**Background**

Laboratories and wafer inspection benches need to place optics, probes and small samples under a microscope. An operator sets the position by hand, then trims it from a controller without touching the bench. We need a single-axis linear stage with a micrometer drive and a piezo fine drive for this work. It is a premium instrument: accuracy comes before cost. We expect to make 500 a year.

**Goals**

- Coarse travel of at least 10 mm, set by hand and read to 0.01 mm, as on an ordinary metric micrometer.
- Fine travel of at least 20 µm under remote control.
- Carry 30 N, centred, with the travel horizontal.
- Move a load that drags with up to 3 N either way, without play.
- A hand lock that holds 30 N along the travel.

**Constraints**

- Table top no more than 75 mm square and 25 mm above the bench. Nothing may stand above it, because sample plates overhang.
- Over the working travel, no more than 120 mm along it and 130 mm across, leaving out the cable.
- Mass up to 0.5 kg.
- Top: nine M6 threads on the 25 mm optical grid, and four M3 threads on a 32 mm square.
- Bench: four M6 cap screws on a 50 mm square, fitted from above without dismantling the stage.
- The drive must accept micrometer heads with the usual 9.5 mm stem.
- The existing controller gives 0 to 150 V and closes its loop on a four-wire strain gauge bridge. Drive and signal need separate screens.
- The cable must withstand a 30 N pull.
- Room or cleanroom air, 10 to 40 °C, no vacuum. Outer faces are wiped with isopropanol.

---

**What the numbers demand**

1. **Load cases.** The 30 N payload is light for any rolling guide. The harder cases are 3 N of drag in both directions without play, 20 µm of clean fine motion, and hands: on the thimble, the lock and the cable.

**Where the drive goes**

2. **Beside the slide, below its top.** In line, a head of about 55 mm, a 60 mm table and 10 mm of travel make 125 mm, over the 120 mm limit. Underneath, a 13 mm thimble and a 20 mm slide make 33 mm, over the 25 mm limit. So the head lies beside the slide with its axis 13 mm above the bench. The 13.1 mm grip then tops out at 19.55 mm, under the 20 mm table top. The price is a yaw moment: 14 N at 63 mm is about 880 N·mm, or 22 N on each end of a 40 mm row of rollers.

3. **The piezo shifts the whole micrometer head.** A separate fine stage on the table would add a 12 mm flexure and reach 32 mm. Here the fine motion passes through the spindle to the same table.

**A slide that does not stick**

4. **Crossed rollers.** A dovetail at a friction of 0.15 takes 4.5 N under the payload. With the 3 N drag that exceeds the return force at its weakest, and it would stick within 20 µm. Two rows of eleven 2 mm rollers run between hardened 100Cr6 vee rails. About half carry downward load, so each sees 30/(11 × 0.71) = 3.8 N. The 45 mm cages move half as far as the table. At the ±13 mm stops they reach 29 mm from the middle of 60 mm rails.

5. **Aluminium plates.** Base and table hold about 65 cm³: 180 g in 6061-T6, but 510 g in steel, which alone breaks the mass limit. They are 65 mm square.

6. **Bolting down from above.** The stops lie 13 mm each way, where the table's edge just clears two 11 mm counterbores. For the front pair, push the table back and lock it. For the rear pair, back the thimble out.

**Coarse drive without play**

7. **Push one way, spring the other.** The thread is M6 × 0.5 and the thimble has 50 divisions, so one division is 10 µm. The scale covers 13 mm. The spindle pushes a hardened 420 stainless arm on the table, and a tension spring holds the arm on the tip. With 0.6 mm wire, 3.8 mm mean diameter and 60 coils, its rate is 81,000 × 0.6⁴/(8 × 3.8³ × 60) = 0.40 N/mm. Stretched 14.1 to 27.1 mm over the scale, it pulls 5.6 to 10.8 N. The spindle therefore pushes up to 14 N; I design for 20 N.

8. **Stem in phosphor bronze, spindle in hardened 420 stainless.** The stem's tail is slit into four fingers, and a coned brass ring closes them on the thread to take up wear. Ten turns stay engaged when the table reaches its outer stop. A nut holds this stem in the block's lug, but a plain stem has none and would slide in a round bore. So the lug is slit, and an M2.5 pinch screw closes it on the stem. At 0.15 N·m the screw pulls about 300 N, and two faces at 0.15 hold 90 N against the spindle's 20 N.

**Getting 20 µm from an 18 µm stack**

9. **A flexure lever of about 2 to 1.** A 5 × 5 × 18 mm stack gives 18 µm at 150 V, short even before losses. It pushes the middle of a link whose hinges lie 4 mm either side, so the free end moves 2 × 18 = 36 µm. Elastic losses leave an estimated 25 µm. Four 0.5 mm hinges form a parallelogram, cut in one block of 17-4PH.

10. **The stack is a strut between two ball pivots.** The link also moves slightly sideways, which would bend a rigidly held stack; here it only tilts. A screw of 0.25 mm pitch squeezes it. About 43° past touching is 0.03 mm, which I estimate at 100 N and set by the stack's own gauges.

11. **Cables potted in the bush that carries the stack.** The jackets' bond area is π × (1.8 + 1.6) × 6 = 64 mm². At 2 MPa that holds about 128 N.

**A lock that lets go cleanly**

12. **A slotted spring strap on the base's side.** Shims hold it 0.1 mm off the table. The knob bends it onto the table's side, and its slot's ends are the travel stops. At 0.2 N·m on an M3 screw, the clamp is about 330 N. Two faces at 0.15 hold 100 N.

**Making 500 a year**

No piece justifies a mould or a die at this volume.

- Base, table: milled from plate with both rail seats in one set-up, then anodised with threads masked. Channels run out at both ends.
- Rails: milled, hardened, then ground on seat, back and vee; the vee's root has a relief.
- Arm, and the stainless adapter that carries the flexure block on the base's side: milled; the adapter's profile has round inside corners. The arm is hardened and ground.
- Flexure block: milled, bored and hardened, with the lug's slit and the hinges wire-cut last. The slots run straight through, and the closed one has a start hole.
- Stem, nut, sleeve, ring, spindle, thimble, end screw, bush, posts, knob, caps, seat, preload screw: turned. The spindle, caps, seat and preload screw are then hardened, and all of these but the screw are ground.
- Strap: laser-cut from 0.3 mm spring strip.
- Return spring: coiled with hooked ends.
- Bought: roller cages, stack with gauges, screws, shims, shrink tube and two screened cables.

**Putting it together**

1. Screw the inner rails and one spring post to the base; screw the outer rails and the other post to the table.
2. Hook the spring on the base. Lower the table about 20 mm forward, where the spring is slack, then draw it to the middle.
3. Slide in the cages and fit the end screws.
4. Press the left outer rail inward with four set screws. Tighten it through two holes in the base, with the table 7 mm to either side.
5. Fit shims, strap, knob and arm.
6. Glue the caps to the stack. Wire it and seal its solder joints with epoxy, at most 0.4 mm thick to clear the block's bore. Seat and pot it in its bush, then screw the block down over it.
7. Set the preload screw from the back. Clamp the micrometer in its lug with the nut and the pinch screw.
8. Bolt block to adapter and adapter to base, then calibrate.

**Check against the brief**

- Coarse travel 10 mm: met, 13 mm. Reading to 0.01 mm: met.
- Fine travel 20 µm: estimated 25 µm, to be tested.
- Load 30 N: to be tested. The payload puts 3.8 N on a roller, and the drive's yaw moment adds about 22 N at each end of a row.
- Drag 3 N either way: not yet shown. The spring's least pull of 5.6 N leaves 2.6 N for the guides' friction, which must be measured with the preload set.
- Lock 30 N: estimated 100 N, to be tested.
- Top: met, 65 mm square at 20 mm, with nothing above it.
- Footprint: met, 107 mm along, cable boot included, and 118 mm across.
- Mass: met, about 400 g.
- Hole patterns, bolting from above: met, with nine M6 at 25 mm, four M3 at 32 mm, and bench holes at 50 mm that 13 mm of travel each way uncovers.
- 9.5 mm stem: met for heads with a clamp nut or a plain stem, if the thimble is no larger than 14 mm. The pinch screw's hold on a plain stem is estimated at 90 N, to be tested. A larger thimble would stand above the table. Question to the buyer, before release: do all the heads you mean to fit keep within 14 mm?
- Controller: met for voltage, bridge and screens, with a 150 V stack and two screened cables. Not met for the plugs: the brief doesn't name the controller's sockets, so the buyer has to give their type and pin order. The model's cables end open.
- Cable pull 30 N: estimated 128 N at the bond for both cables, 60 N for the gauge cable alone. That cable itself is in doubt: its four 0.014 mm² cores bear about 12 N at 220 MPa. Get the maker's rated pull or fit a stronger one, then test.
- 10 to 40 °C: to be tested. Across 24 mm of steel rails and rollers between aluminium shoulders, 30 K changes the fit by 24 × 11 × 10⁻⁶ × 30 = 0.008 mm. Set at 20 °C, the guide slackens by 0.005 mm at 40 °C, so a preload that covers this has to be worked out.
- Cleanroom air: not shown. The guides' grease isn't chosen yet; the buyer has to name the cleanroom class.
- Wiping: outer metal faces are anodised, plated or stainless, but the cable boot and jackets are plastic, the rails are open and the stack must stay dry. To be tested. Solvent can run through the block's slots to the 150 V joints, so these are sealed with epoxy, like the rest of the stack's sides; their insulation has to be tested after wiping.
- Cost: not costed.

Trade-offs I accept, except the first, which stays open:

- The hinges see an estimated 470 MPa at full stroke, and their fatigue life is to be worked out for the hardened steel, then tested. There is no overtravel stop, so a hard knock on the thimble can bend them for good. The block needs a stop each way before release.
- Only the spring pulls the table back.
- Past the outer end, the spindle unscrews.
- The lock must be freed before either drive is used.
- Resetting the guide preload means unbolting the stage, because the rail's screws are reached from below, and taking off arm and adapter.
- The M3 holes end 0.6 mm above the left and right rail pockets, so they offer only 3.2 mm of thread.

design.py (build123d, millimetres) builds the pieces and their assembly, and ends with product, the parts list, where each made piece names the folder of its shop programs. Its other words: bodies: what moves as one, the first standing still; joins: how the copies of a body hold; joints: a tree, each at 0 in the pose drawn; after: joints that move first; holds_by: the pair that keeps a setting, or hand, or load; stops: copies that meet at the end of a range; couples: gears, screws, belts and cables; followers: pushed along until they touch; springs: their two ends; cables: drawn only; order: each copy with the way it comes from, and how far; show: about six seconds of the product at work; comes_out: pulls right out; along: threaded on before the wire is fixed; flexes: a piece that bends as the hinge; planet: wheels on a carrier; bends: pressed aside as the other moves; carries: the load of its use; yearly: how many are made in a year; spec: the ratings, loads, sizes and flows of such a product; harnesses: wires and cables with their ends, holds and runs, cut to length. Part 1 of 2:

FILE: design.py
"""Piezo micrometer linear stage: a 65 mm crossed-roller slide with 13 mm of coarse and 25 um of fine travel."""
from math import atan2, degrees, pi, radians, sin, sqrt, tan

from build123d import *


PITCH = {1.6: 0.35, 2: 0.4, 2.5: 0.45, 3: 0.5, 6: 1}  # ISO metric coarse
FINE = 0.5  # pitch of the micrometer's and the cable bush's threads
RELIEF_W, RELIEF_DEPTH = 1.1, 0.35  # thread run-out
EDGE, CHAMFER, MOUTH = 0.3, 0.5, 0.2  # broken edges; ends of grips; mouths of holes and lead-ins

# Slide
SIDE, CORNER_R, HEIGHT = 65, 1.5, 20
BASE_H, TABLE_Z, LAND = 9, 9.4, 0.5  # the land between the guides stands higher and backs the inner rails
TABLE_H = HEIGHT - TABLE_Z
GRID, SMALL_GRID = 25, 32  # M6 on the metric optical table grid; M3
SMALL_THREAD = 3.2  # the M3 holes are blind over the guides
BOLT_D, BOLT_SINK_D, BOLT_SINK = 6.6, 11, 6.2  # for M6 cap screws on the same grid
TRAVEL, FINE_TRAVEL = 6.5, 0.025  # on the scale, each way; by the stack
FULL_TRAVEL = SIDE / 2 - GRID + BOLT_SINK_D / 2  # each way to the stops, where two counterbores lie wholly open

# Crossed-roller guides
GUIDE_X, GUIDE_Z, GUIDE_GAP = 15, 12, 1
RAIL_L, RAIL_W, RAIL_H, VEE_Z = 60, 5.5, 6, 3.4
ROLLER_D, ROLLER_L, ROLLER_PITCH, ROLLERS = 2, 1.8, 4, 11
VEE_DEPTH = ROLLER_D / sqrt(2) - GUIDE_GAP / 2
ROOT_W, ROOT_DEPTH = 0.4, 1.05  # grinding relief in the vee
RAIL_SCREW, RAIL_HOLE_X, RAIL_HOLES, RAIL_HOLE_D = 1.6, 1.7, (-22.5, -8.5, 8.5, 22.5), 1.9
NOTCH_W, NOTCH_DEPTH, RAIL_THREAD = 3.3, 2.5, 3.1  # the notches end in the soft core, 1.1 behind the vee's root
STOP_X = 2.8
STOP_THREAD = 3.6
KEY_HOLE_D, KEY_HOLES = 2.5, (-15.5, 15.5)  # each reaches two screws of the left rail, with the table 7 to either side
INNER_X, OUTER_X = GUIDE_X - GUIDE_GAP / 2 - RAIL_W, GUIDE_X + GUIDE_GAP / 2 + RAIL_W
SEAT_Z, ROOF_Z = GUIDE_Z - VEE_Z, GUIDE_Z + VEE_Z
WINDOWS = ((-OUTER_X - 0.2, -INNER_X + 0.4), (INNER_X - 0.4, OUTER_X))  # the left rail has room to be adjusted
PRELOAD_YS = (-20, -6, 6, 20)  # set screws behind the left rail, one beside each notch
CAGE_L, CAGE_H, CAGE_T, CAGE_R, POCKET_PLAY = 45, 5, 0.6, 0.5, 0.06

# Return spring
CHANNEL_W, CHANNEL_Z = 7, 5
SPRING_Z = (CHANNEL_Z + TABLE_Z + LAND) / 2
POST_D, POST_H = 3, 4.5
POST_STUD, POST_THREAD = 4, 4.8
POST_GROOVE_D, POST_GROOVE_W, POST_GROOVE_Z = 2, 0.9, SPRING_Z - CHANNEL_Z
SCREW_SLOT_W, SCREW_SLOT_DEPTH = 1, 1  # screwdriver slot with a round floor
BASE_POST_Y = -30.5
TABLE_POST_Y = -BASE_POST_Y
SPRING_D, SPRING_WIRE, SPRING_COILS, SPRING_FREE = 4.4, 0.6, 60, 43  # 5.6 to 10.8 N over the scale; its eyes pass over the posts
HOOK_REACH = (POST_GROOVE_D + SPRING_WIRE) / 2
SPRING_L = TABLE_POST_Y - BASE_POST_Y + 2 * HOOK_REACH

# Lock
LOCK_Z = 14
STRAP_L, STRAP_H, STRAP_T, STRAP_Z, STRAP_R = 41, 18, 0.3, 0.5, 1
STRAP_SCREW_YS, STRAP_SCREW_Z, STRAP_SLOT = (-17, 17), 3.5, 2 * FULL_TRAVEL + 3  # low screws leave the strap length to bend
SHIM_D, SHIM_BORE, SHIM_T = 6, 3, 0.1  # DIN 988, keeps the freed strap off the table
KNOB_D, KNOB_L, NECK_D, NECK_L, FLUTES, FLUTE_D, FLUTE_DEPTH = 10, 10, 7.5, 4, 32, 1.5, 0.15
FLUTE_R = (KNOB_D + FLUTE_D) / 2 - FLUTE_DEPTH
KNOB_FLOOR = 3.7  # tapped; the lock screw's head is jammed on it, and its tip stays short of the table's M6 hole

# Push arm
ARM_Y, ARM_Z, ARM_T = 0.3, 13, 7.5
ARM_L, ARM_W, ARM_TIP, ARM_HEEL = 36.5, 20.5, 6, 14.5
ARM_OUTLINE = [(0, 0), (0, ARM_W), (-ARM_HEEL, ARM_W), (-ARM_L, ARM_TIP), (-ARM_L, 0)]
ARM_HOLES, ARM_GRIP = (9.3, 16.1), 10
M3_CLEAR, M3_SINK_D, SIDE_THREAD = 3.4, 5.8, 7

# Adapter, from the base's side
WALL_GAP, WALL_T, WALL_BACK, WALL_Z = 0.5, 5, -14.5, 8.5
FOOT_W, FOOT_Z, FOOT_TOP, LEDGE_Z = 10, 0.5, 8.5, 8
STEP_Y, STEP_Z, STEP_R = -15.5, 6, 2  # the foot steps down under the block
FOOT_FRONT, FOOT_BACK, FOOT_HOLES, FOOT_HOLE_Z, FOOT_GRIP = -28, 16, (-11, 11), 4.25, 6.5
WALL_HOLES, WALL_THREAD = (8, 22), 4.5  # from the front face
M25_CLEAR, M25_SINK_D, M25_SINK = 2.8, 4.8, 2.7

# Flexure block, from the mouth of the stack's bore
STACK_X, BLOCK_Y, AXIS_Z = -49.5, -46.5, ARM_Z  # the whole drive lies below the table's top
BLOCK_L, BODY, FRAME_H, BLOCK_CHAMFER = 30, 12, 12.6, 1
FRAME_X0, FRAME_X1 = 4.9, -SIDE / 2 - WALL_GAP - WALL_T - STACK_X
FIXING_X, FIXING_YS, FIXING_SINK = 8.5, (3, 27), 3.5  # spare fixings, for a pad under the frame alone
LUG_X, LUG_T, STEM_D = -13.3, 6, 9.5  # bore for the standard 9.5 mm micrometer stem
LUG_END, PINCH_X = -25, -20.7  # the lug is slit outside the bore, and a screw closes it on plain stems
KERF, HINGE_T, HINGE_X0, HINGE_X1 = 0.4, 0.5, 3.6, 4.4
KNEE_R, RUN_OUT, SLOT_END_R = 0.9, 0.9, 0.2  # each hinge thickens gently into its roots
FLEX_Y, FORK_Y, START_HOLE_D = 19.5, 5.2, 1.8
HINGE_Y = BLOCK_L - FLEX_Y - HINGE_T - KERF / 2
PARTING_Y = FLEX_Y - HINGE_Y - HINGE_T - KERF
BORE_D, BORE_L, BUSH_THREAD, BUSH_THREAD_L = 8, 27, 9, 5.5
WALL_TOP, ADAPTER_R = AXIS_Z + FRAME_H / 2, 3.5
ADAPTER_OUTLINE = [(FOOT_FRONT, FOOT_Z), (FOOT_BACK, FOOT_Z), (FOOT_BACK, FOOT_TOP), (WALL_BACK, FOOT_TOP),
                   (WALL_BACK, WALL_TOP), (BLOCK_Y, WALL_TOP), (BLOCK_Y, WALL_Z), (FOOT_FRONT, WALL_Z)]

# Cable bush
FLANGE_D, FLANGE_T, SHOULDER_D, SHOULDER_L, NIPPLE_D, NIPPLE_L = 11.5, 1.5, 5.2, 1, 4.6, 6
BUSH_END = FLANGE_T + NIPPLE_L
PIN_HOLE_D, PIN_HOLE_R, PIN_HOLE_DEPTH = 1.2, 3.6, 0.9
SPIGOT_L, WAIST_D, WAIST_L, CHAMBER_D, CHAMBER_Y, CHAMBER_POINT = 5, 7.6, 2, 6, 0.3, 118
EARTH_HOLE_D, EARTH_Y, EARTH_ANGLE = 0.8, 1.5, 45  # the earth is led through, wrapped round the waist and soldered
DRIVE_CABLE_D, GAUGE_CABLE_D, CABLE_HOLE_D = 1.8, 1.6, 3.6  # both jackets are potted side by side in the nipple
SHRINK_AT, SHRINK_L, SHRINK_BULGE, SHRINK_WALL, BUNDLE_D = 3.5, 17.5, 4.5, 0.35, DRIVE_CABLE_D + GAUGE_CABLE_D
CABLE_END = (-52, -88.5, 9.5)  # goes on to the controller

# Piezo stack: a strut between two ball pivots, so that the rocking link cannot bend it nor the screw twist it
STACK_W, STACK_L, PAD_AT, LEAD_D = 5, 18, 3, 0.7  # coated with epoxy; the solder pads on its four sides are sealed once wired
PLATE_T, NOSE_R, NOSE_H = 1.2, 1.5, 0.9
CUP_D, CUP_ANGLE = 1.8, 120
CUP_DEPTH = CUP_D / 2 / tan(radians(CUP_ANGLE / 2))
PIVOT_L = PLATE_T + NOSE_H - NOSE_R + NOSE_R / sin(radians(CUP_ANGLE / 2)) - CUP_DEPTH  # from the stack's end to the cup's mouth
SEAT_D, SEAT_H, SEAT_Y, LEAD_SLOT_W, LEAD_SLOT_DEPTH = 7, 2, 3.4, 1.5, 1.7
STACK_Y = SEAT_Y + SEAT_H + PIVOT_L
PRESSER_D, PRESSER_PITCH, PRESSER_L = 2.5, 0.25, 3
SQUEEZE = 0.03  # the screw is turned so far past touching, until the stack's gauges read 100 N

# Micrometer head, from the lug's front face toward the thimble
MIC_X, MIC_Y = STACK_X + LUG_X, BLOCK_Y + BLOCK_L - LUG_T
PLAY, SLIP = 0.03, 0.05  # running and slip fits
NUT_D, NUT_L, NUT_THREAD = 11.5, 3.5, 9
SPANNER_HOLE_D, SPANNER_HOLE_DEPTH = 1.4, 0.7
SLEEVE_D, SLEEVE_BORE, COLLAR_L, SLEEVE_END = 10.4, 8.8, 0.6, 16.4
TAIL_THREAD, TAIL_AT, TAIL_THREAD_END, TAIL_END, SLIT_W = 8.5, 12.5, 20.8, 23.5, 0.5  # slit into four springy fingers
CONE_AT, CONE_D0, CONE_D1 = 22, 7.8, 7
RING_D, RING_AT, RING_THREAD_L, DRIVER_SLOT_W, DRIVER_SLOT_DEPTH = 10.2, 18.2, 3, 1.5, 0.8
SPINDLE_D, TIP_AT, TIP_RISE = 4.5, MIC_Y - ARM_Y, 0.8
FEED_THREAD, FEED_THREAD_AT, STEM_THREAD_AT, END_THREAD = 6, 5.5, -2, 6  # ten turns stay engaged at the table's stop
THIMBLE_D, THIMBLE_AT, THIMBLE_END, THIMBLE_BORE = 12.6, 7.5, 34.5, 10.6
BEVEL_D, BEVEL_L, GRIP_D, GRIP_AT = 11.5, 4.5, 13.1, 22
KNURL_TEETH, KNURL_LEAD, KNURL_DEPTH = 36, 72, 0.2
HUB_AT, HUB_BORE, HUB_TAPER = TAIL_END + TRAVEL, 5.2, 1 / 5  # freed from this cone, the thimble is turned to zero
TAPER_AT, SPINDLE_END = HUB_AT - 0.5, THIMBLE_END - 0.5
CAP_D, CAP_L, CAP_STUD = 8.2, 2.8, 5
TICK_DEPTH, TICK_L, LONG_TICK_L, DIVISIONS, INDEX_ANGLE = 0.12, 1.5, 2.5, 50, 40
SCALE_ZERO = THIMBLE_AT - TRAVEL
# First place, count, pitch and length: millimetres on one side of the index line, halves on the other
SLEEVE_TICKS = [(SCALE_ZERO, 14, 1, TICK_L), (SCALE_ZERO, 3, 5, LONG_TICK_L), (SCALE_ZERO + FINE, 13, 1, -TICK_L)]


def section(*points):
    """Half section of a turned piece, as (radius, z)."""
    with BuildSketch(Plane.XZ) as half:
        Polygon(*points, align=None)
    return half.sketch


def facing(direction, *points):
    """Places on a face that looks along direction."""
    return Locations(*[Plane(point, z_dir=direction).location for point in points])


def drill_depth(d, thread):
    return thread + 1.6 * PITCH[d]


def tapped(d, thread):
    """A blind tapped hole with the tap drill's run-out."""
    Hole(d / 2, thread)
    Hole((d - PITCH[d]) / 2, drill_depth(d, thread))


def slotted(z):
    """A screwdriver slot across the end at z."""
    with BuildSketch(Plane.XZ) as slot, Locations((0, z)):
        SlotOverall(2 * SCREW_SLOT_DEPTH, SCREW_SLOT_W, rotation=90)
    extrude(slot.sketch, amount=POST_D, both=True, mode=Mode.SUBTRACT)


def stud(d, tip, shoulder):
    """Section points of a male thread, from its chamfered tip to the relief at its shoulder."""
    way, r = (1 if shoulder > tip else -1), d / 2
    return [(r - RELIEF_DEPTH, tip), (r, tip + way * RELIEF_DEPTH), (r, shoulder - way * RELIEF_W),
            (r - RELIEF_DEPTH, shoulder - way * RELIEF_W), (r - RELIEF_DEPTH, shoulder)]


LEFT, RIGHT, FRONT, BACK, UP, DOWN = (-1, 0, 0), (1, 0, 0), (0, -1, 0), (0, 1, 0), (0, 0, 1), (0, 0, -1)
ON_FACE = (Align.CENTER, Align.CENTER, Align.MIN)


def make_base():
    with BuildPart() as base:
        with BuildSketch():
            RectangleRounded(SIDE, SIDE, CORNER_R)
        extrude(amount=BASE_H)
        chamfer(base.edges().group_by(Axis.Z)[0], EDGE)
        with Locations((0, 0, BASE_H)):
            Box(2 * INNER_X, SIDE, LAND, align=ON_FACE)
        with Locations((0, 0, CHANNEL_Z)):
            Box(CHANNEL_W, SIDE, BASE_H, align=ON_FACE, mode=Mode.SUBTRACT)
        with Locations(*[(s * (INNER_X + GUIDE_X) / 2, 0, SEAT_Z) for s in (-1, 1)]):
            Box(GUIDE_X - INNER_X, SIDE, BASE_H, align=ON_FACE, mode=Mode.SUBTRACT)
        with Locations((0, 0, BASE_H)), GridLocations(2 * GRID, 2 * GRID, 2, 2):
            CounterBoreHole(BOLT_D / 2, BOLT_SINK_D / 2, BOLT_SINK)
        with Locations(*[(s * (INNER_X + RAIL_HOLE_X), y, SEAT_Z) for s in (-1, 1) for y in RAIL_HOLES]):
            tapped(RAIL_SCREW, RAIL_THREAD)
        with Locations((0, BASE_POST_Y)):
            Hole(2 / 2)
        with Locations(*[(RAIL_HOLE_X - OUTER_X, y) for y in KEY_HOLES]):
            Hole(KEY_HOLE_D / 2)
        with facing(LEFT, *[(-SIDE / 2, y, FOOT_HOLE_Z) for y in FOOT_HOLES]):
            tapped(3, SIDE_THREAD)
        with facing(RIGHT, *[(SIDE / 2, y, STRAP_SCREW_Z) for y in STRAP_SCREW_YS]):
            tapped(3, SIDE_THREAD)
    return base.part


def make_table():
    roof = ROOF_Z - TABLE_Z
    with BuildPart() as table:
        with BuildSketch():
            RectangleRounded(SIDE, SIDE, CORNER_R)
        extrude(amount=TABLE_H)
        chamfer(table.edges().group_by(Axis.Z)[-1], EDGE)
        Box(2 * INNER_X, SIDE, LAND, align=ON_FACE, mode=Mode.SUBTRACT)
        for x0, x1 in WINDOWS:
            with Locations(((x0 + x1) / 2, 0)):
                Box(x1 - x0, SIDE, roof, align=ON_FACE, mode=Mode.SUBTRACT)
        with Locations((0, 0, TABLE_H)):
            with GridLocations(GRID, GRID, 3, 3):
                CounterSinkHole(6 / 2, 6 / 2 + MOUTH, counter_sink_angle=90)
            with GridLocations(SMALL_GRID, SMALL_GRID, 2, 2):
                CounterSinkHole(3 / 2, 3 / 2 + MOUTH, SMALL_THREAD, 90)
                tapped(3, SMALL_THREAD)
        with facing(DOWN, *[(s * (OUTER_X - RAIL_HOLE_X), y, roof) for s in (-1, 1) for y in RAIL_HOLES]):
            tapped(RAIL_SCREW, RAIL_THREAD)
        with facing(DOWN, (0, TABLE_POST_Y, LAND)):
            tapped(2, POST_THREAD)
        with facing(LEFT, *[(-SIDE / 2, y, GUIDE_Z - TABLE_Z) for y in PRELOAD_YS]):
            Hole(2.5 / 2, SIDE / 2 - OUTER_X)
        with facing(LEFT, *[(-SIDE / 2, ARM_Y + y, ARM_Z - TABLE_Z) for y in ARM_HOLES]):
            tapped(3, SIDE_THREAD)
        with facing(RIGHT, (SIDE / 2, 0, LOCK_Z - TABLE_Z)):
            Hole(3 / 2, SIDE / 2 - GRID)
    return table.part


def make_rail():
    """Its back is x = 0 and its seat z = 0."""
    with BuildPart() as rail:
        with BuildSketch(Plane.XZ):
            Polygon((0, 0), (RAIL_W, 0), (RAIL_W, VEE_Z - VEE_DEPTH), (RAIL_W - VEE_DEPTH, VEE_Z),
                    (RAIL_W, VEE_Z + VEE_DEPTH), (RAIL_W, RAIL_H), (0, RAIL_H), align=None)
            with Locations((RAIL_W, VEE_Z)):
                Rectangle(2 * ROOT_DEPTH, ROOT_W, mode=Mode.SUBTRACT)
        extrude(amount=RAIL_L / 2, both=True)
        with BuildSketch(Plane.XY.offset(RAIL_H)), Locations(*[(0, y) for y in RAIL_HOLES]):
            SlotCenterToCenter(2 * RAIL_HOLE_X, NOTCH_W)
        extrude(amount=-NOTCH_DEPTH, mode=Mode.SUBTRACT)
        with Locations(*[(RAIL_HOLE_X, y) for y in RAIL_HOLES]):
            Hole(RAIL_HOLE_D / 2)
        for s in (-1, 1):
            with facing((0, s, 0), (STOP_X, s * RAIL_L / 2, VEE_Z)):
                tapped(2, STOP_THREAD)
    return rail.part


def make_spring_post():
    r, groove = POST_D / 2, POST_GROOVE_Z
    with BuildPart() as post:
        revolve(section((0, -POST_STUD), *stud(2, -POST_STUD, 0), (r, 0), (r, groove - POST_GROOVE_W / 2),
                        (POST_GROOVE_D / 2, groove - POST_GROOVE_W / 2), (POST_GROOVE_D / 2, groove + POST_GROOVE_W / 2),
                        (r, groove + POST_GROOVE_W / 2), (r, POST_H), (0, POST_H)))
        slotted(POST_H)
    return post.part


def make_return_spring():
    r = (SPRING_D - SPRING_WIRE) / 2
    with BuildPart() as spring:
        with Locations((0, 0, SPRING_L / 2)):
            Cylinder(SPRING_D / 2, SPRING_L - 4 * r)
        Hole(SPRING_D / 2 - SPRING_WIRE)
        with BuildSketch(Plane.XZ), Locations((0, SPRING_L / 2)):  # the hooks
            SlotCenterToCenter(SPRING_L - 2 * r, SPRING_D - SPRING_WIRE / 4, rotation=90)
            SlotCenterToCenter(SPRING_L - 2 * r, SPRING_D - 2 * SPRING_WIRE, rotation=90, mode=Mode.SUBTRACT)
        extrude(amount=SPRING_WIRE / 2, both=True)
    return spring.part


def make_lock_strap():
    """The knob bends it onto the table's side; the ends of its slot stop the table."""
    with BuildPart() as strap:
        with BuildSketch():
            RectangleRounded(STRAP_L, STRAP_H, STRAP_R, align=(Align.CENTER, Align.MIN))
            with Locations((0, LOCK_Z - STRAP_Z)):
                SlotOverall(STRAP_SLOT, M3_CLEAR, mode=Mode.SUBTRACT)
            with Locations(*[(y, STRAP_SCREW_Z - STRAP_Z) for y in STRAP_SCREW_YS]):
                Circle(M3_CLEAR / 2, mode=Mode.SUBTRACT)
        extrude(amount=STRAP_T)
    return strap.part


def make_lock_knob():
    r = KNOB_D / 2
    with BuildPart() as knob:
        revolve(section((0, 0), (NECK_D / 2, 0), (NECK_D / 2, NECK_L), (r - CHAMFER, NECK_L), (r, NECK_L + CHAMFER),
                        (r, KNOB_L - CHAMFER), (r - CHAMFER, KNOB_L), (0, KNOB_L)))
        with Locations((0, 0, KNOB_L)):
            CounterBoreHole(3 / 2, M3_SINK_D / 2, KNOB_L - KNOB_FLOOR)
        with BuildSketch(), PolarLocations(FLUTE_R, FLUTES):
            Circle(FLUTE_D / 2)
        extrude(amount=KNOB_L, mode=Mode.SUBTRACT)
    return knob.part


def make_push_arm():
    with BuildPart() as arm:
        with BuildSketch():
            Polygon(*ARM_OUTLINE, align=None)
        extrude(amount=ARM_T / 2, both=True)
        with facing(LEFT, *[(-ARM_L, y, 0) for y in ARM_HOLES]):
            CounterBoreHole(M3_CLEAR / 2, M3_SINK_D / 2, ARM_L - ARM_GRIP)
    return arm.part


def make_adapter():
    """A foot on the base's side, and a wall for the block that stands clear of the table."""
    with BuildPart() as adapter:
        with BuildSketch(Plane.YZ) as side:
            Polygon(*ADAPTER_OUTLINE, align=None)
            fillet([v for v in side.vertices() if (v.X, v.Y) in ((FOOT_FRONT, WALL_Z), (WALL_BACK, FOOT_TOP))], ADAPTER_R)
        extrude(amount=-FOOT_W)
        with Locations((-WALL_GAP - WALL_T, 0, LEDGE_Z)):
            Box(FOOT_W, 2 * SIDE, HEIGHT, align=(Align.MAX, Align.CENTER, Align.MIN), mode=Mode.SUBTRACT)
        with BuildSketch(Plane.YZ.offset(-WALL_GAP - WALL_T)), Locations((STEP_Y, STEP_Z)):
            RectangleRounded(SIDE, HEIGHT, STEP_R, align=(Align.MAX, Align.MIN))
        extrude(amount=-FOOT_W, mode=Mode.SUBTRACT)
        with Locations((-WALL_GAP, 0, FOOT_TOP)):
            Box(FOOT_W, 2 * SIDE, HEIGHT, align=(Align.MIN, Align.CENTER, Align.MIN), mode=Mode.SUBTRACT)
        with facing(LEFT, *[(-FOOT_W, y, FOOT_HOLE_Z) for y in FOOT_HOLES]):
            CounterBoreHole(M3_CLEAR / 2, M3_SINK_D / 2, FOOT_W - FOOT_GRIP)
        with facing(RIGHT, *[(-WALL_GAP, BLOCK_Y + y, AXIS_Z) for y in WALL_HOLES]):
            CounterBoreHole(M25_CLEAR / 2, M25_SINK_D / 2, M25_SINK)
    return adapter.part


def flexure_slot():
    """Corners (x, y, radius) of the forked slot that leaves two triangular links on four hinges."""
    k, mitre = KERF / 2, KERF / 5
    quarter = [(k, FORK_Y - mitre, 0), (HINGE_X0 + mitre, HINGE_Y - k, 0), (HINGE_X1 + RUN_OUT, HINGE_Y + k - RUN_OUT, SLOT_END_R),
               (HINGE_X1, HINGE_Y + k, KNEE_R), (HINGE_X0 - mitre, HINGE_Y + k, KNEE_R)]
    half = quarter + [(0, FORK_Y + k + mitre, 0)] + [(-x, y, r) for x, y, r in reversed(quarter)]
    return [(s * x, FLEX_Y + s * y, r) for s in (1, -1) for x, y, r in half]


def parting_slot():
    """Corners of the slot that frees the carriage and the near link from the frame."""
    y0, y1 = PARTING_Y - KERF / 2, PARTING_Y + KERF / 2
    return [(-BODY, y0, 0), (HINGE_X0, y0, 0), (HINGE_X1 + RUN_OUT, y1 - RUN_OUT, SLOT_END_R), (HINGE_X1, y1, KNEE_R), (-BODY, y1, 0)]


def make_flexure_block():
    """The stack pushes the middle of the far link, so the carriage and its lug move nearly twice as far."""
    h, step = BODY / 2, (FRAME_H - BODY) / 2
    with BuildPart() as block:
        with BuildSketch(Plane.XZ) as body:
            Polygon((-h, -h), (FRAME_X0, -h), (FRAME_X0 + step, -h - step), (FRAME_X1, -h - step),
                    (FRAME_X1, h + step), (FRAME_X0 + step, h + step), (FRAME_X0, h), (-h, h), align=None)
            chamfer(body.vertices().group_by(Axis.X)[0], BLOCK_CHAMFER)
        extrude(amount=-BLOCK_L)
        with BuildSketch(Plane.XZ.offset(-BLOCK_L)) as lug:
            Rectangle(-LUG_END, BODY, align=(Align.MAX, Align.CENTER))
            chamfer(lug.vertices().group_by(Axis.X)[0], BLOCK_CHAMFER)
            with Locations((LUG_X, 0)):
                Circle(STEM_D / 2, mode=Mode.SUBTRACT)
                Rectangle(-LUG_END, KERF, align=(Align.MAX, Align.CENTER), mode=Mode.SUBTRACT)
        extrude(amount=LUG_T)
        with facing(FRONT, (0, 0, 0)):
            Hole(BORE_D / 2, BORE_L)
            Hole((BUSH_THREAD - FINE) / 2, BUSH_THREAD_L + 2 * FINE)
            Hole(BUSH_THREAD / 2, BUSH_THREAD_L)
            Hole(PRESSER_D / 2)
        with Locations(*[(FIXING_X, y, FRAME_H / 2) for y in FIXING_YS]):
            CounterBoreHole(M25_CLEAR / 2, M25_SINK_D / 2, FIXING_SINK)
            CounterSinkHole(M25_CLEAR / 2, M25_SINK_D / 2 + MOUTH, counter_sink_angle=90)
        with facing(RIGHT, *[(FRAME_X1, y, 0) for y in WALL_HOLES]):
            tapped(2.5, WALL_THREAD)
        with Locations((PINCH_X, BLOCK_L - LUG_T / 2, h)):  # clear down to the slit, tapped below it
            CounterBoreHole(M25_CLEAR / 2, M25_SINK_D / 2, M25_SINK, h)
            Hole(2.5 / 2)
        with BuildSketch():
            for slot in (flexure_slot(), parting_slot()):
                with BuildLine():
                    FilletPolyline(*[corner[:2] for corner in slot], radius=[corner[2] for corner in slot], close=True)
                make_face()
            with Locations((0, FLEX_Y)):
                Circle(START_HOLE_D / 2)
        extrude(amount=FRAME_H, both=True, mode=Mode.SUBTRACT)
    return block.part


def make_domed_cap():
    """Its ground plate covers the stack's whole end, and its ball nose centres it in a cup."""
    with BuildPart() as cap:
        with Locations((0, 0, PLATE_T + NOSE_H - NOSE_R)):
            Sphere(NOSE_R, arc_size1=0, align=ON_FACE)
        Box(STACK_W, STACK_W, PLATE_T, align=ON_FACE)
    return cap.part


def make_stack_seat():
    """A cup for the stack's foot, and a notch for the leads from each of its sides."""
    r = SEAT_D / 2 - SLIP
    with BuildPart() as seat:
        revolve(section((0, CUP_DEPTH), (CUP_D / 2, 0), (r, 0), (r, SEAT_H), (0, SEAT_H)))
        with BuildSketch(), PolarLocations(SEAT_D / 2, 4):
            SlotOverall(2 * LEAD_SLOT_DEPTH, LEAD_SLOT_W)
        extrude(amount=SEAT_H, mode=Mode.SUBTRACT)
    return seat.part


def make_preload_screw():
    """Sits in the far link, and is set from the block's open back."""
    r, c = PRESSER_D / 2, MOUTH
    with BuildPart() as screw:
        revolve(section((0, CUP_DEPTH), (CUP_D / 2, 0), (r - c, 0), (r, c), (r, PRESSER_L), (0, PRESSER_L)))
        slotted(PRESSER_L)
    return screw.part


def make_cable_bush():
    """Carries the stack's seat; the potting in its chamber is a plug that cannot be drawn through the nipple."""
    r, shoulder = NIPPLE_D / 2, FLANGE_T + SHOULDER_L
    with BuildPart() as bush:
        revolve(section((0, -SPIGOT_L), *stud(BUSH_THREAD, -SPIGOT_L, 0)[:2], (BUSH_THREAD / 2, -WAIST_L), (WAIST_D / 2, -WAIST_L),
                        (WAIST_D / 2, 0), (FLANGE_D / 2, 0), (FLANGE_D / 2, FLANGE_T - EDGE), (FLANGE_D / 2 - EDGE, FLANGE_T),
                        (SHOULDER_D / 2, FLANGE_T), (SHOULDER_D / 2, shoulder), (r, shoulder), (r, BUSH_END), (0, BUSH_END)))
        with facing(DOWN, (0, 0, -CHAMBER_Y)):
            CounterSinkHole(CABLE_HOLE_D / 2, CHAMBER_D / 2, counter_sink_angle=CHAMBER_POINT)
        with facing(DOWN, (0, 0, -SPIGOT_L)):
            Hole(SEAT_D / 2, SPIGOT_L - SEAT_Y)
        with Locations(Rot(0, 0, EARTH_ANGLE) * Location((0, 0, -EARTH_Y), (0, 90, 0))):
            Cylinder(EARTH_HOLE_D / 2, WAIST_D, align=ON_FACE, mode=Mode.SUBTRACT)
        with Locations((0, 0, FLANGE_T)), PolarLocations(PIN_HOLE_R, 2):
            Hole(PIN_HOLE_D / 2, PIN_HOLE_DEPTH)
    return bush.part


def make_stem():
    nose, shank, r, seat = -LUG_T - NUT_L, RELIEF_W - LUG_T, (STEM_D - SLIP) / 2, (SLEEVE_BORE - SLIP) / 2
    with BuildPart() as stem:
        revolve(section((0, nose), *stud(NUT_THREAD, nose, shank), (r, shank), (r, 0), (SLEEVE_D / 2, 0), (SLEEVE_D / 2, COLLAR_L),
                        (seat, COLLAR_L), (seat, TAIL_AT - CHAMFER), (seat - MOUTH, TAIL_AT),
                        *reversed(stud(TAIL_THREAD, TAIL_THREAD_END, TAIL_AT)),
                        (CONE_D0 / 2, CONE_AT), (CONE_D1 / 2, TAIL_END), (0, TAIL_END)))
        Hole(SPINDLE_D / 2)
        with Locations((0, 0, TAIL_END)):
            Hole((FEED_THREAD - FINE) / 2, TAIL_END - STEM_THREAD_AT + 2 * FINE)
            Hole(FEED_THREAD / 2, TAIL_END - STEM_THREAD_AT)
            with PolarLocations(0, 2, angular_range=180):
                Box(SLEEVE_D, SLIT_W, 2 * (TAIL_END - TAIL_AT), mode=Mode.SUBTRACT)
    return stem.part


def make_wear_ring():
    """Its cone closes the stem's slit tail on the spindle's thread."""
    r, core, run_out = TAIL_THREAD / 2, (TAIL_THREAD - FINE) / 2, RING_AT + RING_THREAD_L
    with BuildPart() as ring:
        revolve(section((r, RING_AT), (RING_D / 2, RING_AT), (RING_D / 2, TAIL_END), (CONE_D1 / 2, TAIL_END),
                        (CONE_D0 / 2, CONE_AT), (core, CONE_AT), (core, run_out), (r, run_out)))
        with Locations((0, 0, TAIL_END)):
            Box(RING_D, DRIVER_SLOT_W, 2 * DRIVER_SLOT_DEPTH, mode=Mode.SUBTRACT)
    return ring.part


def make_stem_nut():
    with BuildPart() as nut:
        Cylinder(NUT_D / 2, NUT_L, align=ON_FACE)
        chamfer(nut.edges().filter_by(GeomType.CIRCLE), EDGE)
        Hole(NUT_THREAD / 2)
        for s in (-1, 1):
            with facing((s, 0, 0), (s * NUT_D / 2, 0, NUT_L / 2)):
                Hole(SPANNER_HOLE_D / 2, SPANNER_HOLE_DEPTH)
    return nut.part


def tick_length(i):
    return TICK_L if i % 5 else LONG_TICK_L


def make_scale_sleeve():
    r = SLEEVE_D / 2
    with BuildPart() as sleeve:
        revolve(section((SLEEVE_BORE / 2, COLLAR_L), (r, COLLAR_L), (r, SLEEVE_END), (SLEEVE_BORE / 2, SLEEVE_END)))
        with BuildSketch(), Locations((0, r)):
            RegularPolygon(TICK_DEPTH, 4)
        extrude(amount=SLEEVE_END, mode=Mode.SUBTRACT)
        for first, count, pitch, length in SLEEVE_TICKS:
            with BuildSketch(Plane.YZ), Locations(*[(r + TICK_DEPTH, first + i * pitch) for i in range(count)]):
                RegularPolygon(2 * TICK_DEPTH, 4)
            revolve(axis=Axis.Z if length < 0 else -Axis.Z, revolution_arc=abs(length) / radians(r), mode=Mode.SUBTRACT)
    return sleeve.part


def hub_radius(z):
    return (HUB_BORE - HUB_TAPER * (z - HUB_AT)) / 2


def make_spindle():
    r = (SPINDLE_D - PLAY) / 2
    with BuildPart() as spindle:
        with BuildSketch(Plane.XZ):
            with BuildLine():
                TangentArc((0, TIP_AT), (r, TIP_AT + TIP_RISE), tangent=(1, 0))
                Polyline((r, TIP_AT + TIP_RISE), (r, FEED_THREAD_AT - FINE), (FEED_THREAD / 2, FEED_THREAD_AT), (FEED_THREAD / 2, TAPER_AT),
                         *[(hub_radius(z), z) for z in (TAPER_AT, SPINDLE_END)], (0, SPINDLE_END), (0, TIP_AT))
            make_face()
        revolve()
        with Locations((0, 0, SPINDLE_END)):
            tapped(3, END_THREAD)
    return spindle.part


def knurl_diamond():
    """What stands between a right-hand and a left-hand pair of grooves."""
    helix = atan2(pi * (GRIP_D - 2 * KNURL_DEPTH), KNURL_LEAD)
    with BuildPart() as diamond:
        for hand, mode in ((1, Mode.ADD), (-1, Mode.INTERSECT)):
            with BuildSketch(Plane.XY.rotated((0, hand * degrees(helix), 0))), Locations((0, GRIP_D / 2)):
                Trapezoid(KNURL_LEAD / KNURL_TEETH * sin(helix) - PLAY, KNURL_DEPTH + PLAY, 50, align=(Align.CENTER, Align.MAX))
            extrude(amount=KNURL_LEAD / KNURL_TEETH, both=True, mode=mode)
    return diamond.part


def thimble_tick(length):
    bevel = Plane((0, BEVEL_D / 2, THIMBLE_AT), x_dir=RIGHT, z_dir=(0, (THIMBLE_D - BEVEL_D) / 2, BEVEL_L))
    with BuildPart() as tick:
        with BuildSketch(bevel):
            RegularPolygon(TICK_DEPTH, 3, rotation=-90)
        extrude(amount=length, both=True)
    return tick.part


def make_thimble():
    r, root, row = THIMBLE_D / 2, GRIP_D / 2 - KNURL_DEPTH, KNURL_LEAD / KNURL_TEETH / 2
    rows = range(1, int((THIMBLE_END - CHAMFER - GRIP_AT) / row))
    with BuildPart() as thimble:
        revolve(section((THIMBLE_BORE / 2, THIMBLE_AT), (BEVEL_D / 2, THIMBLE_AT), (r, THIMBLE_AT + BEVEL_L), (r, GRIP_AT - EDGE),
                        (root, GRIP_AT - EDGE), (root, THIMBLE_END - EDGE), (root - EDGE, THIMBLE_END),
                        *[(hub_radius(z), z) for z in (THIMBLE_END, HUB_AT)], (THIMBLE_BORE / 2, HUB_AT)))
        add([Rot(0, 0, 360 * i / DIVISIONS) * thimble_tick(tick_length(i)) for i in range(DIVISIONS)], mode=Mode.SUBTRACT)
        with Locations(*[Location((0, 0, GRIP_AT + i * row), (0, 0, 180 * i / KNURL_TEETH)) for i in rows]):
            with PolarLocations(0, KNURL_TEETH):
                add(knurl_diamond(), clean=False)
    return thimble.part


def make_end_screw():
    r = CAP_D / 2
    with BuildPart() as screw:
        revolve(section((0, -CAP_STUD), *stud(3, -CAP_STUD, 0), (r, 0), (r, CAP_L - EDGE), (r - EDGE, CAP_L), (0, CAP_L)))
        with facing(RIGHT, (r, 0, CAP_L / 2)):
            Hole(SPANNER_HOLE_D / 2, 2 * SPANNER_HOLE_DEPTH)
    return screw.part


# Bought parts
def make_roller():
    with BuildPart() as roller:
        Cylinder(ROLLER_D / 2, ROLLER_L)
    return roller.part


def make_cage():
    """Sold with its rollers: each slanted pocket closes over both ends of one."""
    with BuildPart() as cage:
        with BuildSketch(Plane.YZ):
            RectangleRounded(CAGE_L, CAGE_H, CAGE_R)
        extrude(amount=CAGE_T / 2, both=True)
        with Locations(*[toward(axis, 0, y, 0) for (_, y, _), axis in ROLLER_AXES[:ROLLERS]]):
            Cylinder((ROLLER_D + POCKET_PLAY) / 2, ROLLER_L + POCKET_PLAY, mode=Mode.SUBTRACT)
    return cage.part


def make_shim():
    with BuildPart() as shim:
        Cylinder(SHIM_D / 2, SHIM_T, align=ON_FACE)
        Hole(SHIM_BORE / 2)
    return shim.part


def make_piezo_stack():
    with BuildPart() as stack:
        Box(STACK_W, STACK_W, STACK_L, align=ON_FACE)
    return stack.part


def make_shrink_sleeve():
    inside = [(NIPPLE_D / 2, 0), (NIPPLE_D / 2, SHRINK_BULGE), (BUNDLE_D / 2, SHRINK_BULGE + 2), (BUNDLE_D / 2, SHRINK_L)]
    with BuildPart() as sleeve:
        revolve(section(*[(r + SHRINK_WALL, z) for r, z in inside], *reversed(inside)))
    return sleeve.part


def make_cap_screw(d, length):
    head, key = {1.6: (3, 1.5), 2.5: (4.5, 2), 3: (5.5, 2.5)}[d]  # ISO 4762
    with BuildPart() as screw:
        revolve(section((0, -length), (d / 2, -length), (d / 2, 0), (head / 2, 0), (head / 2, d), (0, d)))
        chamfer(screw.edges().filter_by(GeomType.CIRCLE).sort_by(Axis.Z)[-1], d / 10)
        with BuildSketch(Plane.XY.offset(d)):
            RegularPolygon(key / 2, 6, major_radius=False)
        extrude(amount=-0.55 * d, mode=Mode.SUBTRACT)
    return screw.part


def make_button_screw():
    with BuildPart() as screw:  # ISO 7380 M3x6
        with BuildSketch(Plane.XZ):
            with BuildLine():
                Polyline((1.25, 1.65), (0, 1.65), (0, -6), (1.5, -6), (1.5, 0), (2.85, 0), (2.85, 0.25))
                RadiusArc((1.25, 1.65), (2.85, 0.25), 3.5)
            make_face()
        revolve()
        with BuildSketch(Plane.XY.offset(1.65)):
            RegularPolygon(1, 6, major_radius=False)
        extrude(amount=-1, mode=Mode.SUBTRACT)
    return screw.part


def make_set_screw():
    with BuildPart() as screw:  # ISO 4026 M2.5x10
        revolve(section((0, -10), (0.8, -10), (1.25, -9.6), (1.25, 0), (0, 0)))
        with BuildSketch():
            RegularPolygon(0.65, 6, major_radius=False)
        extrude(amount=-2, mode=Mode.SUBTRACT)
    return screw.part


def make_stop_screw():
    """Its wide head stands in front of the vee and keeps the rollers in."""
    with BuildPart() as screw:
        revolve(section((0, -3), (1, -3), (1, 0), (2.25, 0), (2.25, 1.3), (2.05, 1.5), (0, 1.5)))
        with Locations((0, 0, 1.5)), PolarLocations(0, 2, angular_range=180):
            Box(2.2, 0.55, 2, mode=Mode.SUBTRACT)
    return screw.part


def toward(direction, x, y, z):
    """Puts a piece at (x, y, z) with its own z along direction."""
    return Plane((x, y, z), z_dir=direction).location

BLOCK = Location((STACK_X, BLOCK_Y, AXIS_Z))
BORE = BLOCK * Rot(90, 0, 10)
HEAD = Location((MIC_X, MIC_Y, AXIS_Z), (90, 0, 0))
RAILS = [Location((INNER_X, 0, SEAT_Z)), Location((-INNER_X, 0, SEAT_Z), (0, 0, 180)),
         Location((OUTER_X, 0, ROOF_Z), (0, 180, 0)), Location((-OUTER_X, 0, ROOF_Z), (180, 0, 0))]
ROLLER_AXES = [((x, (i - ROLLERS // 2) * ROLLER_PITCH, GUIDE_Z), ((-1) ** i, 0, 1)) for x in (GUIDE_X, -GUIDE_X) for i in range(ROLLERS)]
KNOB_X = SIDE / 2 + SHIM_T + STRAP_T

if __name__ == "__main__":
    rail, cage, roller, post = make_rail(), make_cage(), make_roller(), make_spring_post()
    rail_screw, stop_screw, set_screw = make_cap_screw(RAIL_SCREW, 6), make_stop_screw(), make_set_screw()
    assembly = Compound(children=[
        Location() * make_base(),  # Base-1
        Location((0, 0, TABLE_Z)) * make_table(),  # Table-1
        *[place * rail for place in RAILS],  # Rail
        *[place * Pos(RAIL_HOLE_X, y, RAIL_H - NOTCH_DEPTH) * rail_screw for place in RAILS for y in RAIL_HOLES],  # Rail screw
        *[place * toward((0, s, 0), STOP_X, s * RAIL_L / 2, VEE_Z) * stop_screw for place in RAILS for s in (-1, 1)],  # Stop screw
        *[Location((s * GUIDE_X, 0, GUIDE_Z)) * cage for s in (1, -1)],  # Cage
        *[toward(axis, *at) * roller for at, axis in ROLLER_AXES],  # Roller
        *[toward(LEFT, -OUTER_X - 10, y, GUIDE_Z) * set_screw for y in PRELOAD_YS],  # Set screw
        Location((0, BASE_POST_Y, CHANNEL_Z), (0, 0, 70)) * post,  # Spring post-1
        Location((0, TABLE_POST_Y, TABLE_Z + LAND), (0, 180, 0)) * post,  # Spring post-2
        Location((0, BASE_POST_Y - HOOK_REACH, SPRING_Z), (-90, 0, 0)) * make_return_spring(),  # Return spring-1
        *[toward(RIGHT, SIDE / 2, y, STRAP_SCREW_Z) * make_shim() for y in STRAP_SCREW_YS],  # Shim
        Plane.YZ.location * Pos(0, STRAP_Z, SIDE / 2 + SHIM_T) * make_lock_strap(),  # Lock strap-1
        *[toward(RIGHT, KNOB_X, y, STRAP_SCREW_Z) * make_button_screw() for y in STRAP_SCREW_YS],  # Strap screw
        toward(RIGHT, KNOB_X, 0, LOCK_Z) * make_lock_knob(),  # Lock knob-1
        toward(RIGHT, KNOB_X + KNOB_FLOOR, 0, LOCK_Z) * make_cap_screw(3, 8),  # Lock screw-1
        Location((-SIDE / 2, ARM_Y, ARM_Z)) * make_push_arm(),  # Push arm-1
        *[toward(LEFT, -SIDE / 2 - ARM_GRIP, ARM_Y + y, ARM_Z) * make_cap_screw(3, 16) for y in ARM_HOLES],  # Arm screw
        Location((-SIDE / 2, 0, 0)) * make_adapter(),  # Adapter-1
        *[toward(LEFT, -SIDE / 2 - FOOT_GRIP, y, FOOT_HOLE_Z) * make_cap_screw(3, 12) for y in FOOT_HOLES],  # Adapter screw
        BLOCK * make_flexure_block(),  # Flexure block-1
        *[toward(RIGHT, -SIDE / 2 - WALL_GAP - M25_SINK, BLOCK_Y + y, AXIS_Z) * make_cap_screw(2.5, 6) for y in WALL_HOLES],  # Block screw
        BLOCK * Pos(PINCH_X, BLOCK_L - LUG_T / 2, BODY / 2 - M25_SINK) * make_cap_screw(2.5, 8),  # Pinch screw-1
        BORE * Location((0, 0, -STACK_Y - STACK_L), (180, 0, 0)) * make_domed_cap(),  # Domed cap-1
        BORE * Pos(0, 0, -STACK_Y) * make_domed_cap(),  # Domed cap-2
        BORE * Pos(0, 0, -STACK_Y - STACK_L) * make_piezo_stack(),  # Piezo stack-1
        BORE * Pos(0, 0, -SEAT_Y - SEAT_H) * make_stack_seat(),  # Stack seat-1
        BORE * Location((0, 0, SQUEEZE - STACK_Y - STACK_L - PIVOT_L), (180, 0, 0)) * make_preload_screw(),  # Preload screw-1
        BORE * make_cable_bush(),  # Cable bush-1
        BORE * Pos(0, 0, SHRINK_AT) * make_shrink_sleeve(),  # Shrink sleeve-1
        HEAD * make_stem(),  # Stem-1
        HEAD * Pos(0, 0, -LUG_T - NUT_L) * make_stem_nut(),  # Stem nut-1
        HEAD * Rot(0, 0, INDEX_ANGLE) * make_scale_sleeve(),  # Scale sleeve-1
        HEAD * make_wear_ring(),  # Wear ring-1
        HEAD * make_spindle(),  # Spindle-1
        HEAD * Rot(0, 0, INDEX_ANGLE) * make_thimble(),  # Thimble-1
        HEAD * Location((0, 0, THIMBLE_END), (0, 0, 30)) * make_end_screw(),  # End screw-1
    ])


def made(name, material, finish, *threads, **more):
    return {name: {"folder": name.lower().replace(" ", "_"), "material": material, "finish": finish, "threads": threads, **more}}


def thread(male, d, start, end, pitch=FINE, along=UP):
    return {"male": male, "d": d, "pitch": pitch, "from": [start * a for a in along], "to": [end * a for a in along]}


def copies(name, first, last):
    return [f"{name}-{i}" for i in range(first, last + 1)]


def put(what, way, travel):
    return {"put": [what] if isinstance(what, str) else what, "from": way, "travel": travel}


def in_bore(z, r=0, angle=0):
    return list((BORE * Rot(0, 0, angle) * Pos(r, 0, z)).position)


def cage_set(n):
    return [f"Cage-{n}", *copies("Roller", (n - 1) * ROLLERS + 1, n * ROLLERS)]


ALUMINIUM, STAINLESS = "aluminium 6061-T6", "stainless steel 303"
TURNS = 360 * TRAVEL / FINE
OFF_THREAD = -360 * (TAIL_END - FEED_THREAD_AT) / FINE
LOCKED, UNLOCKED = -360 * SHIM_T / PITCH[3], {"lock": 180}
THREAD_LOCKED = [("Lock screw-1", "Lock knob-1"), ("Preload screw-1", "Flexure block-1"),
                 ("Stem-1", "Stem nut-1"), ("Spring post-1", "Base-1"), ("Spring post-2", "Table-1"),
                 *[(screw, "Table-1") for screw in copies("Set screw", 1, 4)],
                 *[(screw, f"Rail-{i // 2 + 1}") for i, screw in enumerate(copies("Stop screw", 1, 8))]]
ROLLER_CAGE = "crossed-roller cage R2 with 11 captive rollers, pitch 4"
DRIVE_CORES = {"HV+": "red", "HV-": "black", "PE": "green-yellow"}
GAUGE_CORES = {"EXC+": "orange", "EXC-": "blue", "SIG+": "white", "SIG-": "brown"}
PADS = {"plus": ["HV+"], "upper gauges": ["EXC+", "SIG+"], "minus": ["HV-"], "lower gauges": ["EXC-", "SIG-"]}  # round the stack's sides

product = {
    "name": "Piezo micrometer linear stage",
    "yearly": 500,
    "pieces": {
        **made("Base", ALUMINIUM, "black anodised"),
        **made("Table", ALUMINIUM, "black anodised"),
        **made("Rail", "bearing steel 100Cr6", "steel"),
        **made("Spring post", STAINLESS, "stainless steel"),
        **made("Return spring", "spring steel", "blackened steel"),
        **made("Lock strap", "stainless spring steel 301", "stainless steel", flexible=True),
        **made("Lock knob", ALUMINIUM, "#e8404f anodised"),
        **made("Push arm", "stainless steel 420", "stainless steel"),
        **made("Adapter", STAINLESS, "stainless steel"),
        **made("Flexure block", "stainless steel 17-4PH", "stainless steel", thread(False, BUSH_THREAD, 0, BUSH_THREAD_L, along=BACK),
               thread(False, PRESSER_D, BORE_L, BLOCK_L, PRESSER_PITCH, BACK)),
        **made("Domed cap", "stainless steel 420", "stainless steel"),
        **made("Stack seat", "stainless steel 420", "stainless steel"),
        **made("Preload screw", "stainless steel 420", "stainless steel", thread(True, PRESSER_D, 0, PRESSER_L, PRESSER_PITCH)),
        **made("Cable bush", "brass C360", "nickel", thread(True, BUSH_THREAD, -SPIGOT_L, -WAIST_L)),
        **made("Stem", "phosphor bronze", "nickel", thread(True, NUT_THREAD, -LUG_T - NUT_L, -LUG_T),
               thread(True, TAIL_THREAD, TAIL_AT + RELIEF_W, TAIL_THREAD_END), thread(False, FEED_THREAD, STEM_THREAD_AT, TAIL_END)),
        **made("Stem nut", "brass C360", "nickel", thread(False, NUT_THREAD, 0, NUT_L)),
        **made("Scale sleeve", "brass C360", "satin chrome"),
        **made("Wear ring", "brass C360", "brass", thread(False, TAIL_THREAD, RING_AT, RING_AT + RING_THREAD_L)),
        **made("Spindle", "stainless steel 420", "stainless steel", thread(True, FEED_THREAD, FEED_THREAD_AT, TAPER_AT),
               thread(False, 3, SPINDLE_END - END_THREAD, SPINDLE_END)),
        **made("Thimble", "brass C360", "satin chrome"),
        **made("End screw", STAINLESS, "stainless steel", thread(True, 3, -CAP_STUD, -RELIEF_W)),
        "Cage": {"bought": ROLLER_CAGE, "material": "stainless steel 304", "finish": "stainless steel"},
        "Roller": {"bought": ROLLER_CAGE, "material": "bearing steel 100Cr6", "finish": "steel"},
        "Piezo stack": {"bought": "piezo stack actuator 5 x 5 x 18, 150 V, 18 um, with strain gauge bridge",
                        "material": "ceramic PZT", "finish": "green plastic", "grams": 3.6},
        "Shrink sleeve": {"bought": "heat-shrink tube 6/2, adhesive lined", "material": "TPE", "finish": "dark grey plastic"},
        "Stop screw": {"bought": "guide end screw M2x3, cross recess, head 4.5", "material": "steel", "finish": "blackened steel",
                       "threads": [{"male": True, "d": 2, "pitch": PITCH[2], "from": [0, 0, 0], "to": [0, 0, -3]}]},
        "Shim": {"bought": "shim ring DIN 988 3 x 6 x 0.1", "material": "stainless steel", "finish": "stainless steel"},
        "Rail screw": {"bought": "ISO4762 M1.6x6"},
        "Set screw": {"bought": "ISO4026 M2.5x10", "finish": "blackened steel"},
        "Strap screw": {"bought": "ISO7380 M3x6", "finish": "stainless steel"},
        "Lock screw": {"bought": "ISO4762 M3x8", "finish": "stainless steel"},
        "Arm screw": {"bought": "ISO4762 M3x16", "finish": "stainless steel"},
        "Adapter screw": {"bought": "ISO4762 M3x12", "finish": "stainless steel"},
        "Block screw": {"bought": "ISO4762 M2.5x6", "finish": "stainless steel"},
        "Pinch screw": {"bought": "ISO4762 M2.5x8", "finish": "stainless steel"},
    },
    "bodies": {
        "frame": ["Base-1"],
        "barrel": ["Stem-1", "Stem nut-1", "Scale sleeve-1", "Wear ring-1"],  # the block's carriage and lug move with it
        "spindle": ["Spindle-1", "Thimble-1", "End screw-1"],
        "table": ["Table-1", "Rail-3", "Rail-4", *copies("Rail screw", 9, 16), *copies("Stop screw", 5, 8),
                  *copies("Set screw", 1, 4), "Spring post-2", "Push arm-1", *copies("Arm screw", 1, 2)],
        "right cage": ["Cage-1"],
        "left cage": ["Cage-2"],
        **{f"roller {n}": [f"Roller-{n}"] for n in range(1, 2 * ROLLERS + 1)},
        "knob": ["Lock knob-1", "Lock screw-1"],
    },
    "joins": [["Scale sleeve-1", "Stem-1", "glue"], ["Shrink sleeve-1", "Cable bush-1", "glue"],
              ["Domed cap-1", "Piezo stack-1", "glue"], ["Domed cap-2", "Piezo stack-1", "glue"], ["Stack seat-1", "Cable bush-1", "glue"],
              *[[screw, nut, "glue"] for screw, nut in THREAD_LOCKED]],  # screwed, with thread locker
    "joints": [
        # The stack drives it through the preload screw, and the carriage swings on the block's four hinges
        {"name": "piezo", "type": "slide", "on": "frame", "moves": "barrel", "at": [STACK_X - HINGE_X1, BLOCK_Y + FLEX_Y, AXIS_Z], "axis": BACK,
         "range": [0, FINE_TRAVEL], "flexes": "Flexure block-1", "after": UNLOCKED},
        {"name": "thimble", "type": "screw", "on": "barrel", "moves": "spindle", "at": [MIC_X, MIC_Y, AXIS_Z], "axis": BACK,
         "pitch": FINE, "range": [OFF_THREAD, TURNS], "comes_out": True, "after": UNLOCKED},
        {"name": "travel", "type": "slide", "on": "frame", "moves": "table", "at": [0, 0, GUIDE_Z], "axis": BACK,
         "range": [-FULL_TRAVEL, FULL_TRAVEL], "after": UNLOCKED},
        *[{"name": name, "type": "slide", "on": "frame", "moves": name, "at": [x, 0, GUIDE_Z], "axis": BACK,
           "range": [-FULL_TRAVEL / 2, FULL_TRAVEL / 2]} for name, x in (("right cage", GUIDE_X), ("left cage", -GUIDE_X))],
        *[{"name": f"roller {n}", "type": "hinge", "on": "right cage" if at[0] > 0 else "left cage", "moves": f"roller {n}",
           "at": at, "axis": axis} for n, (at, axis) in enumerate(ROLLER_AXES, 1)],
        # 0.7 of a turn from clamped frees it; turned on past its range, the knob screws right out
        {"name": "lock", "type": "screw", "on": "table", "moves": "knob", "at": [KNOB_X, 0, LOCK_Z], "axis": RIGHT,
         "pitch": PITCH[3], "range": [LOCKED, 360], "holds_by": ["Lock knob-1", "Lock strap-1"]},
    ],
    "stops": [{"joint": "thimble", "at": TURNS, "between": ["Thimble-1", "Stem-1"]},
              *[{"joint": "travel", "at": s * FULL_TRAVEL, "between": ["Lock screw-1", "Lock strap-1"]} for s in (-1, 1)],
              {"joint": "lock", "at": LOCKED, "between": ["Lock knob-1", "Lock strap-1"]}],
    "bends": [["Lock strap-1", "Lock knob-1"]],
    "followers": [{"joint": "travel", "between": ["Push arm-1", "Spindle-1"], "toward": -1}],
    "couples": [{"follows": "right cage", "drive": "travel", "ratio": 0.5, "friction": True, "planet": True, "between": ["Roller-1", "Rail-1"]},
                {"follows": "left cage", "drive": "travel", "ratio": 0.5, "friction": True, "planet": True, "between": [f"Roller-{ROLLERS + 1}", "Rail-2"]},
                *[{"follows": f"roller {n}", "drive": "travel", "ratio": at[0] / GUIDE_X / radians(ROLLER_D), "friction": True, "planet": True,
                   "between": [f"Roller-{n}", "Rail-3" if at[0] > 0 else "Rail-4"]} for n, (at, _) in enumerate(ROLLER_AXES, 1)]],
    "springs": [{"copy": "Return spring-1", "from": ["frame", [0, BASE_POST_Y - HOOK_REACH, SPRING_Z]],
                 "to": ["table", [0, TABLE_POST_Y + HOOK_REACH, SPRING_Z]]}],
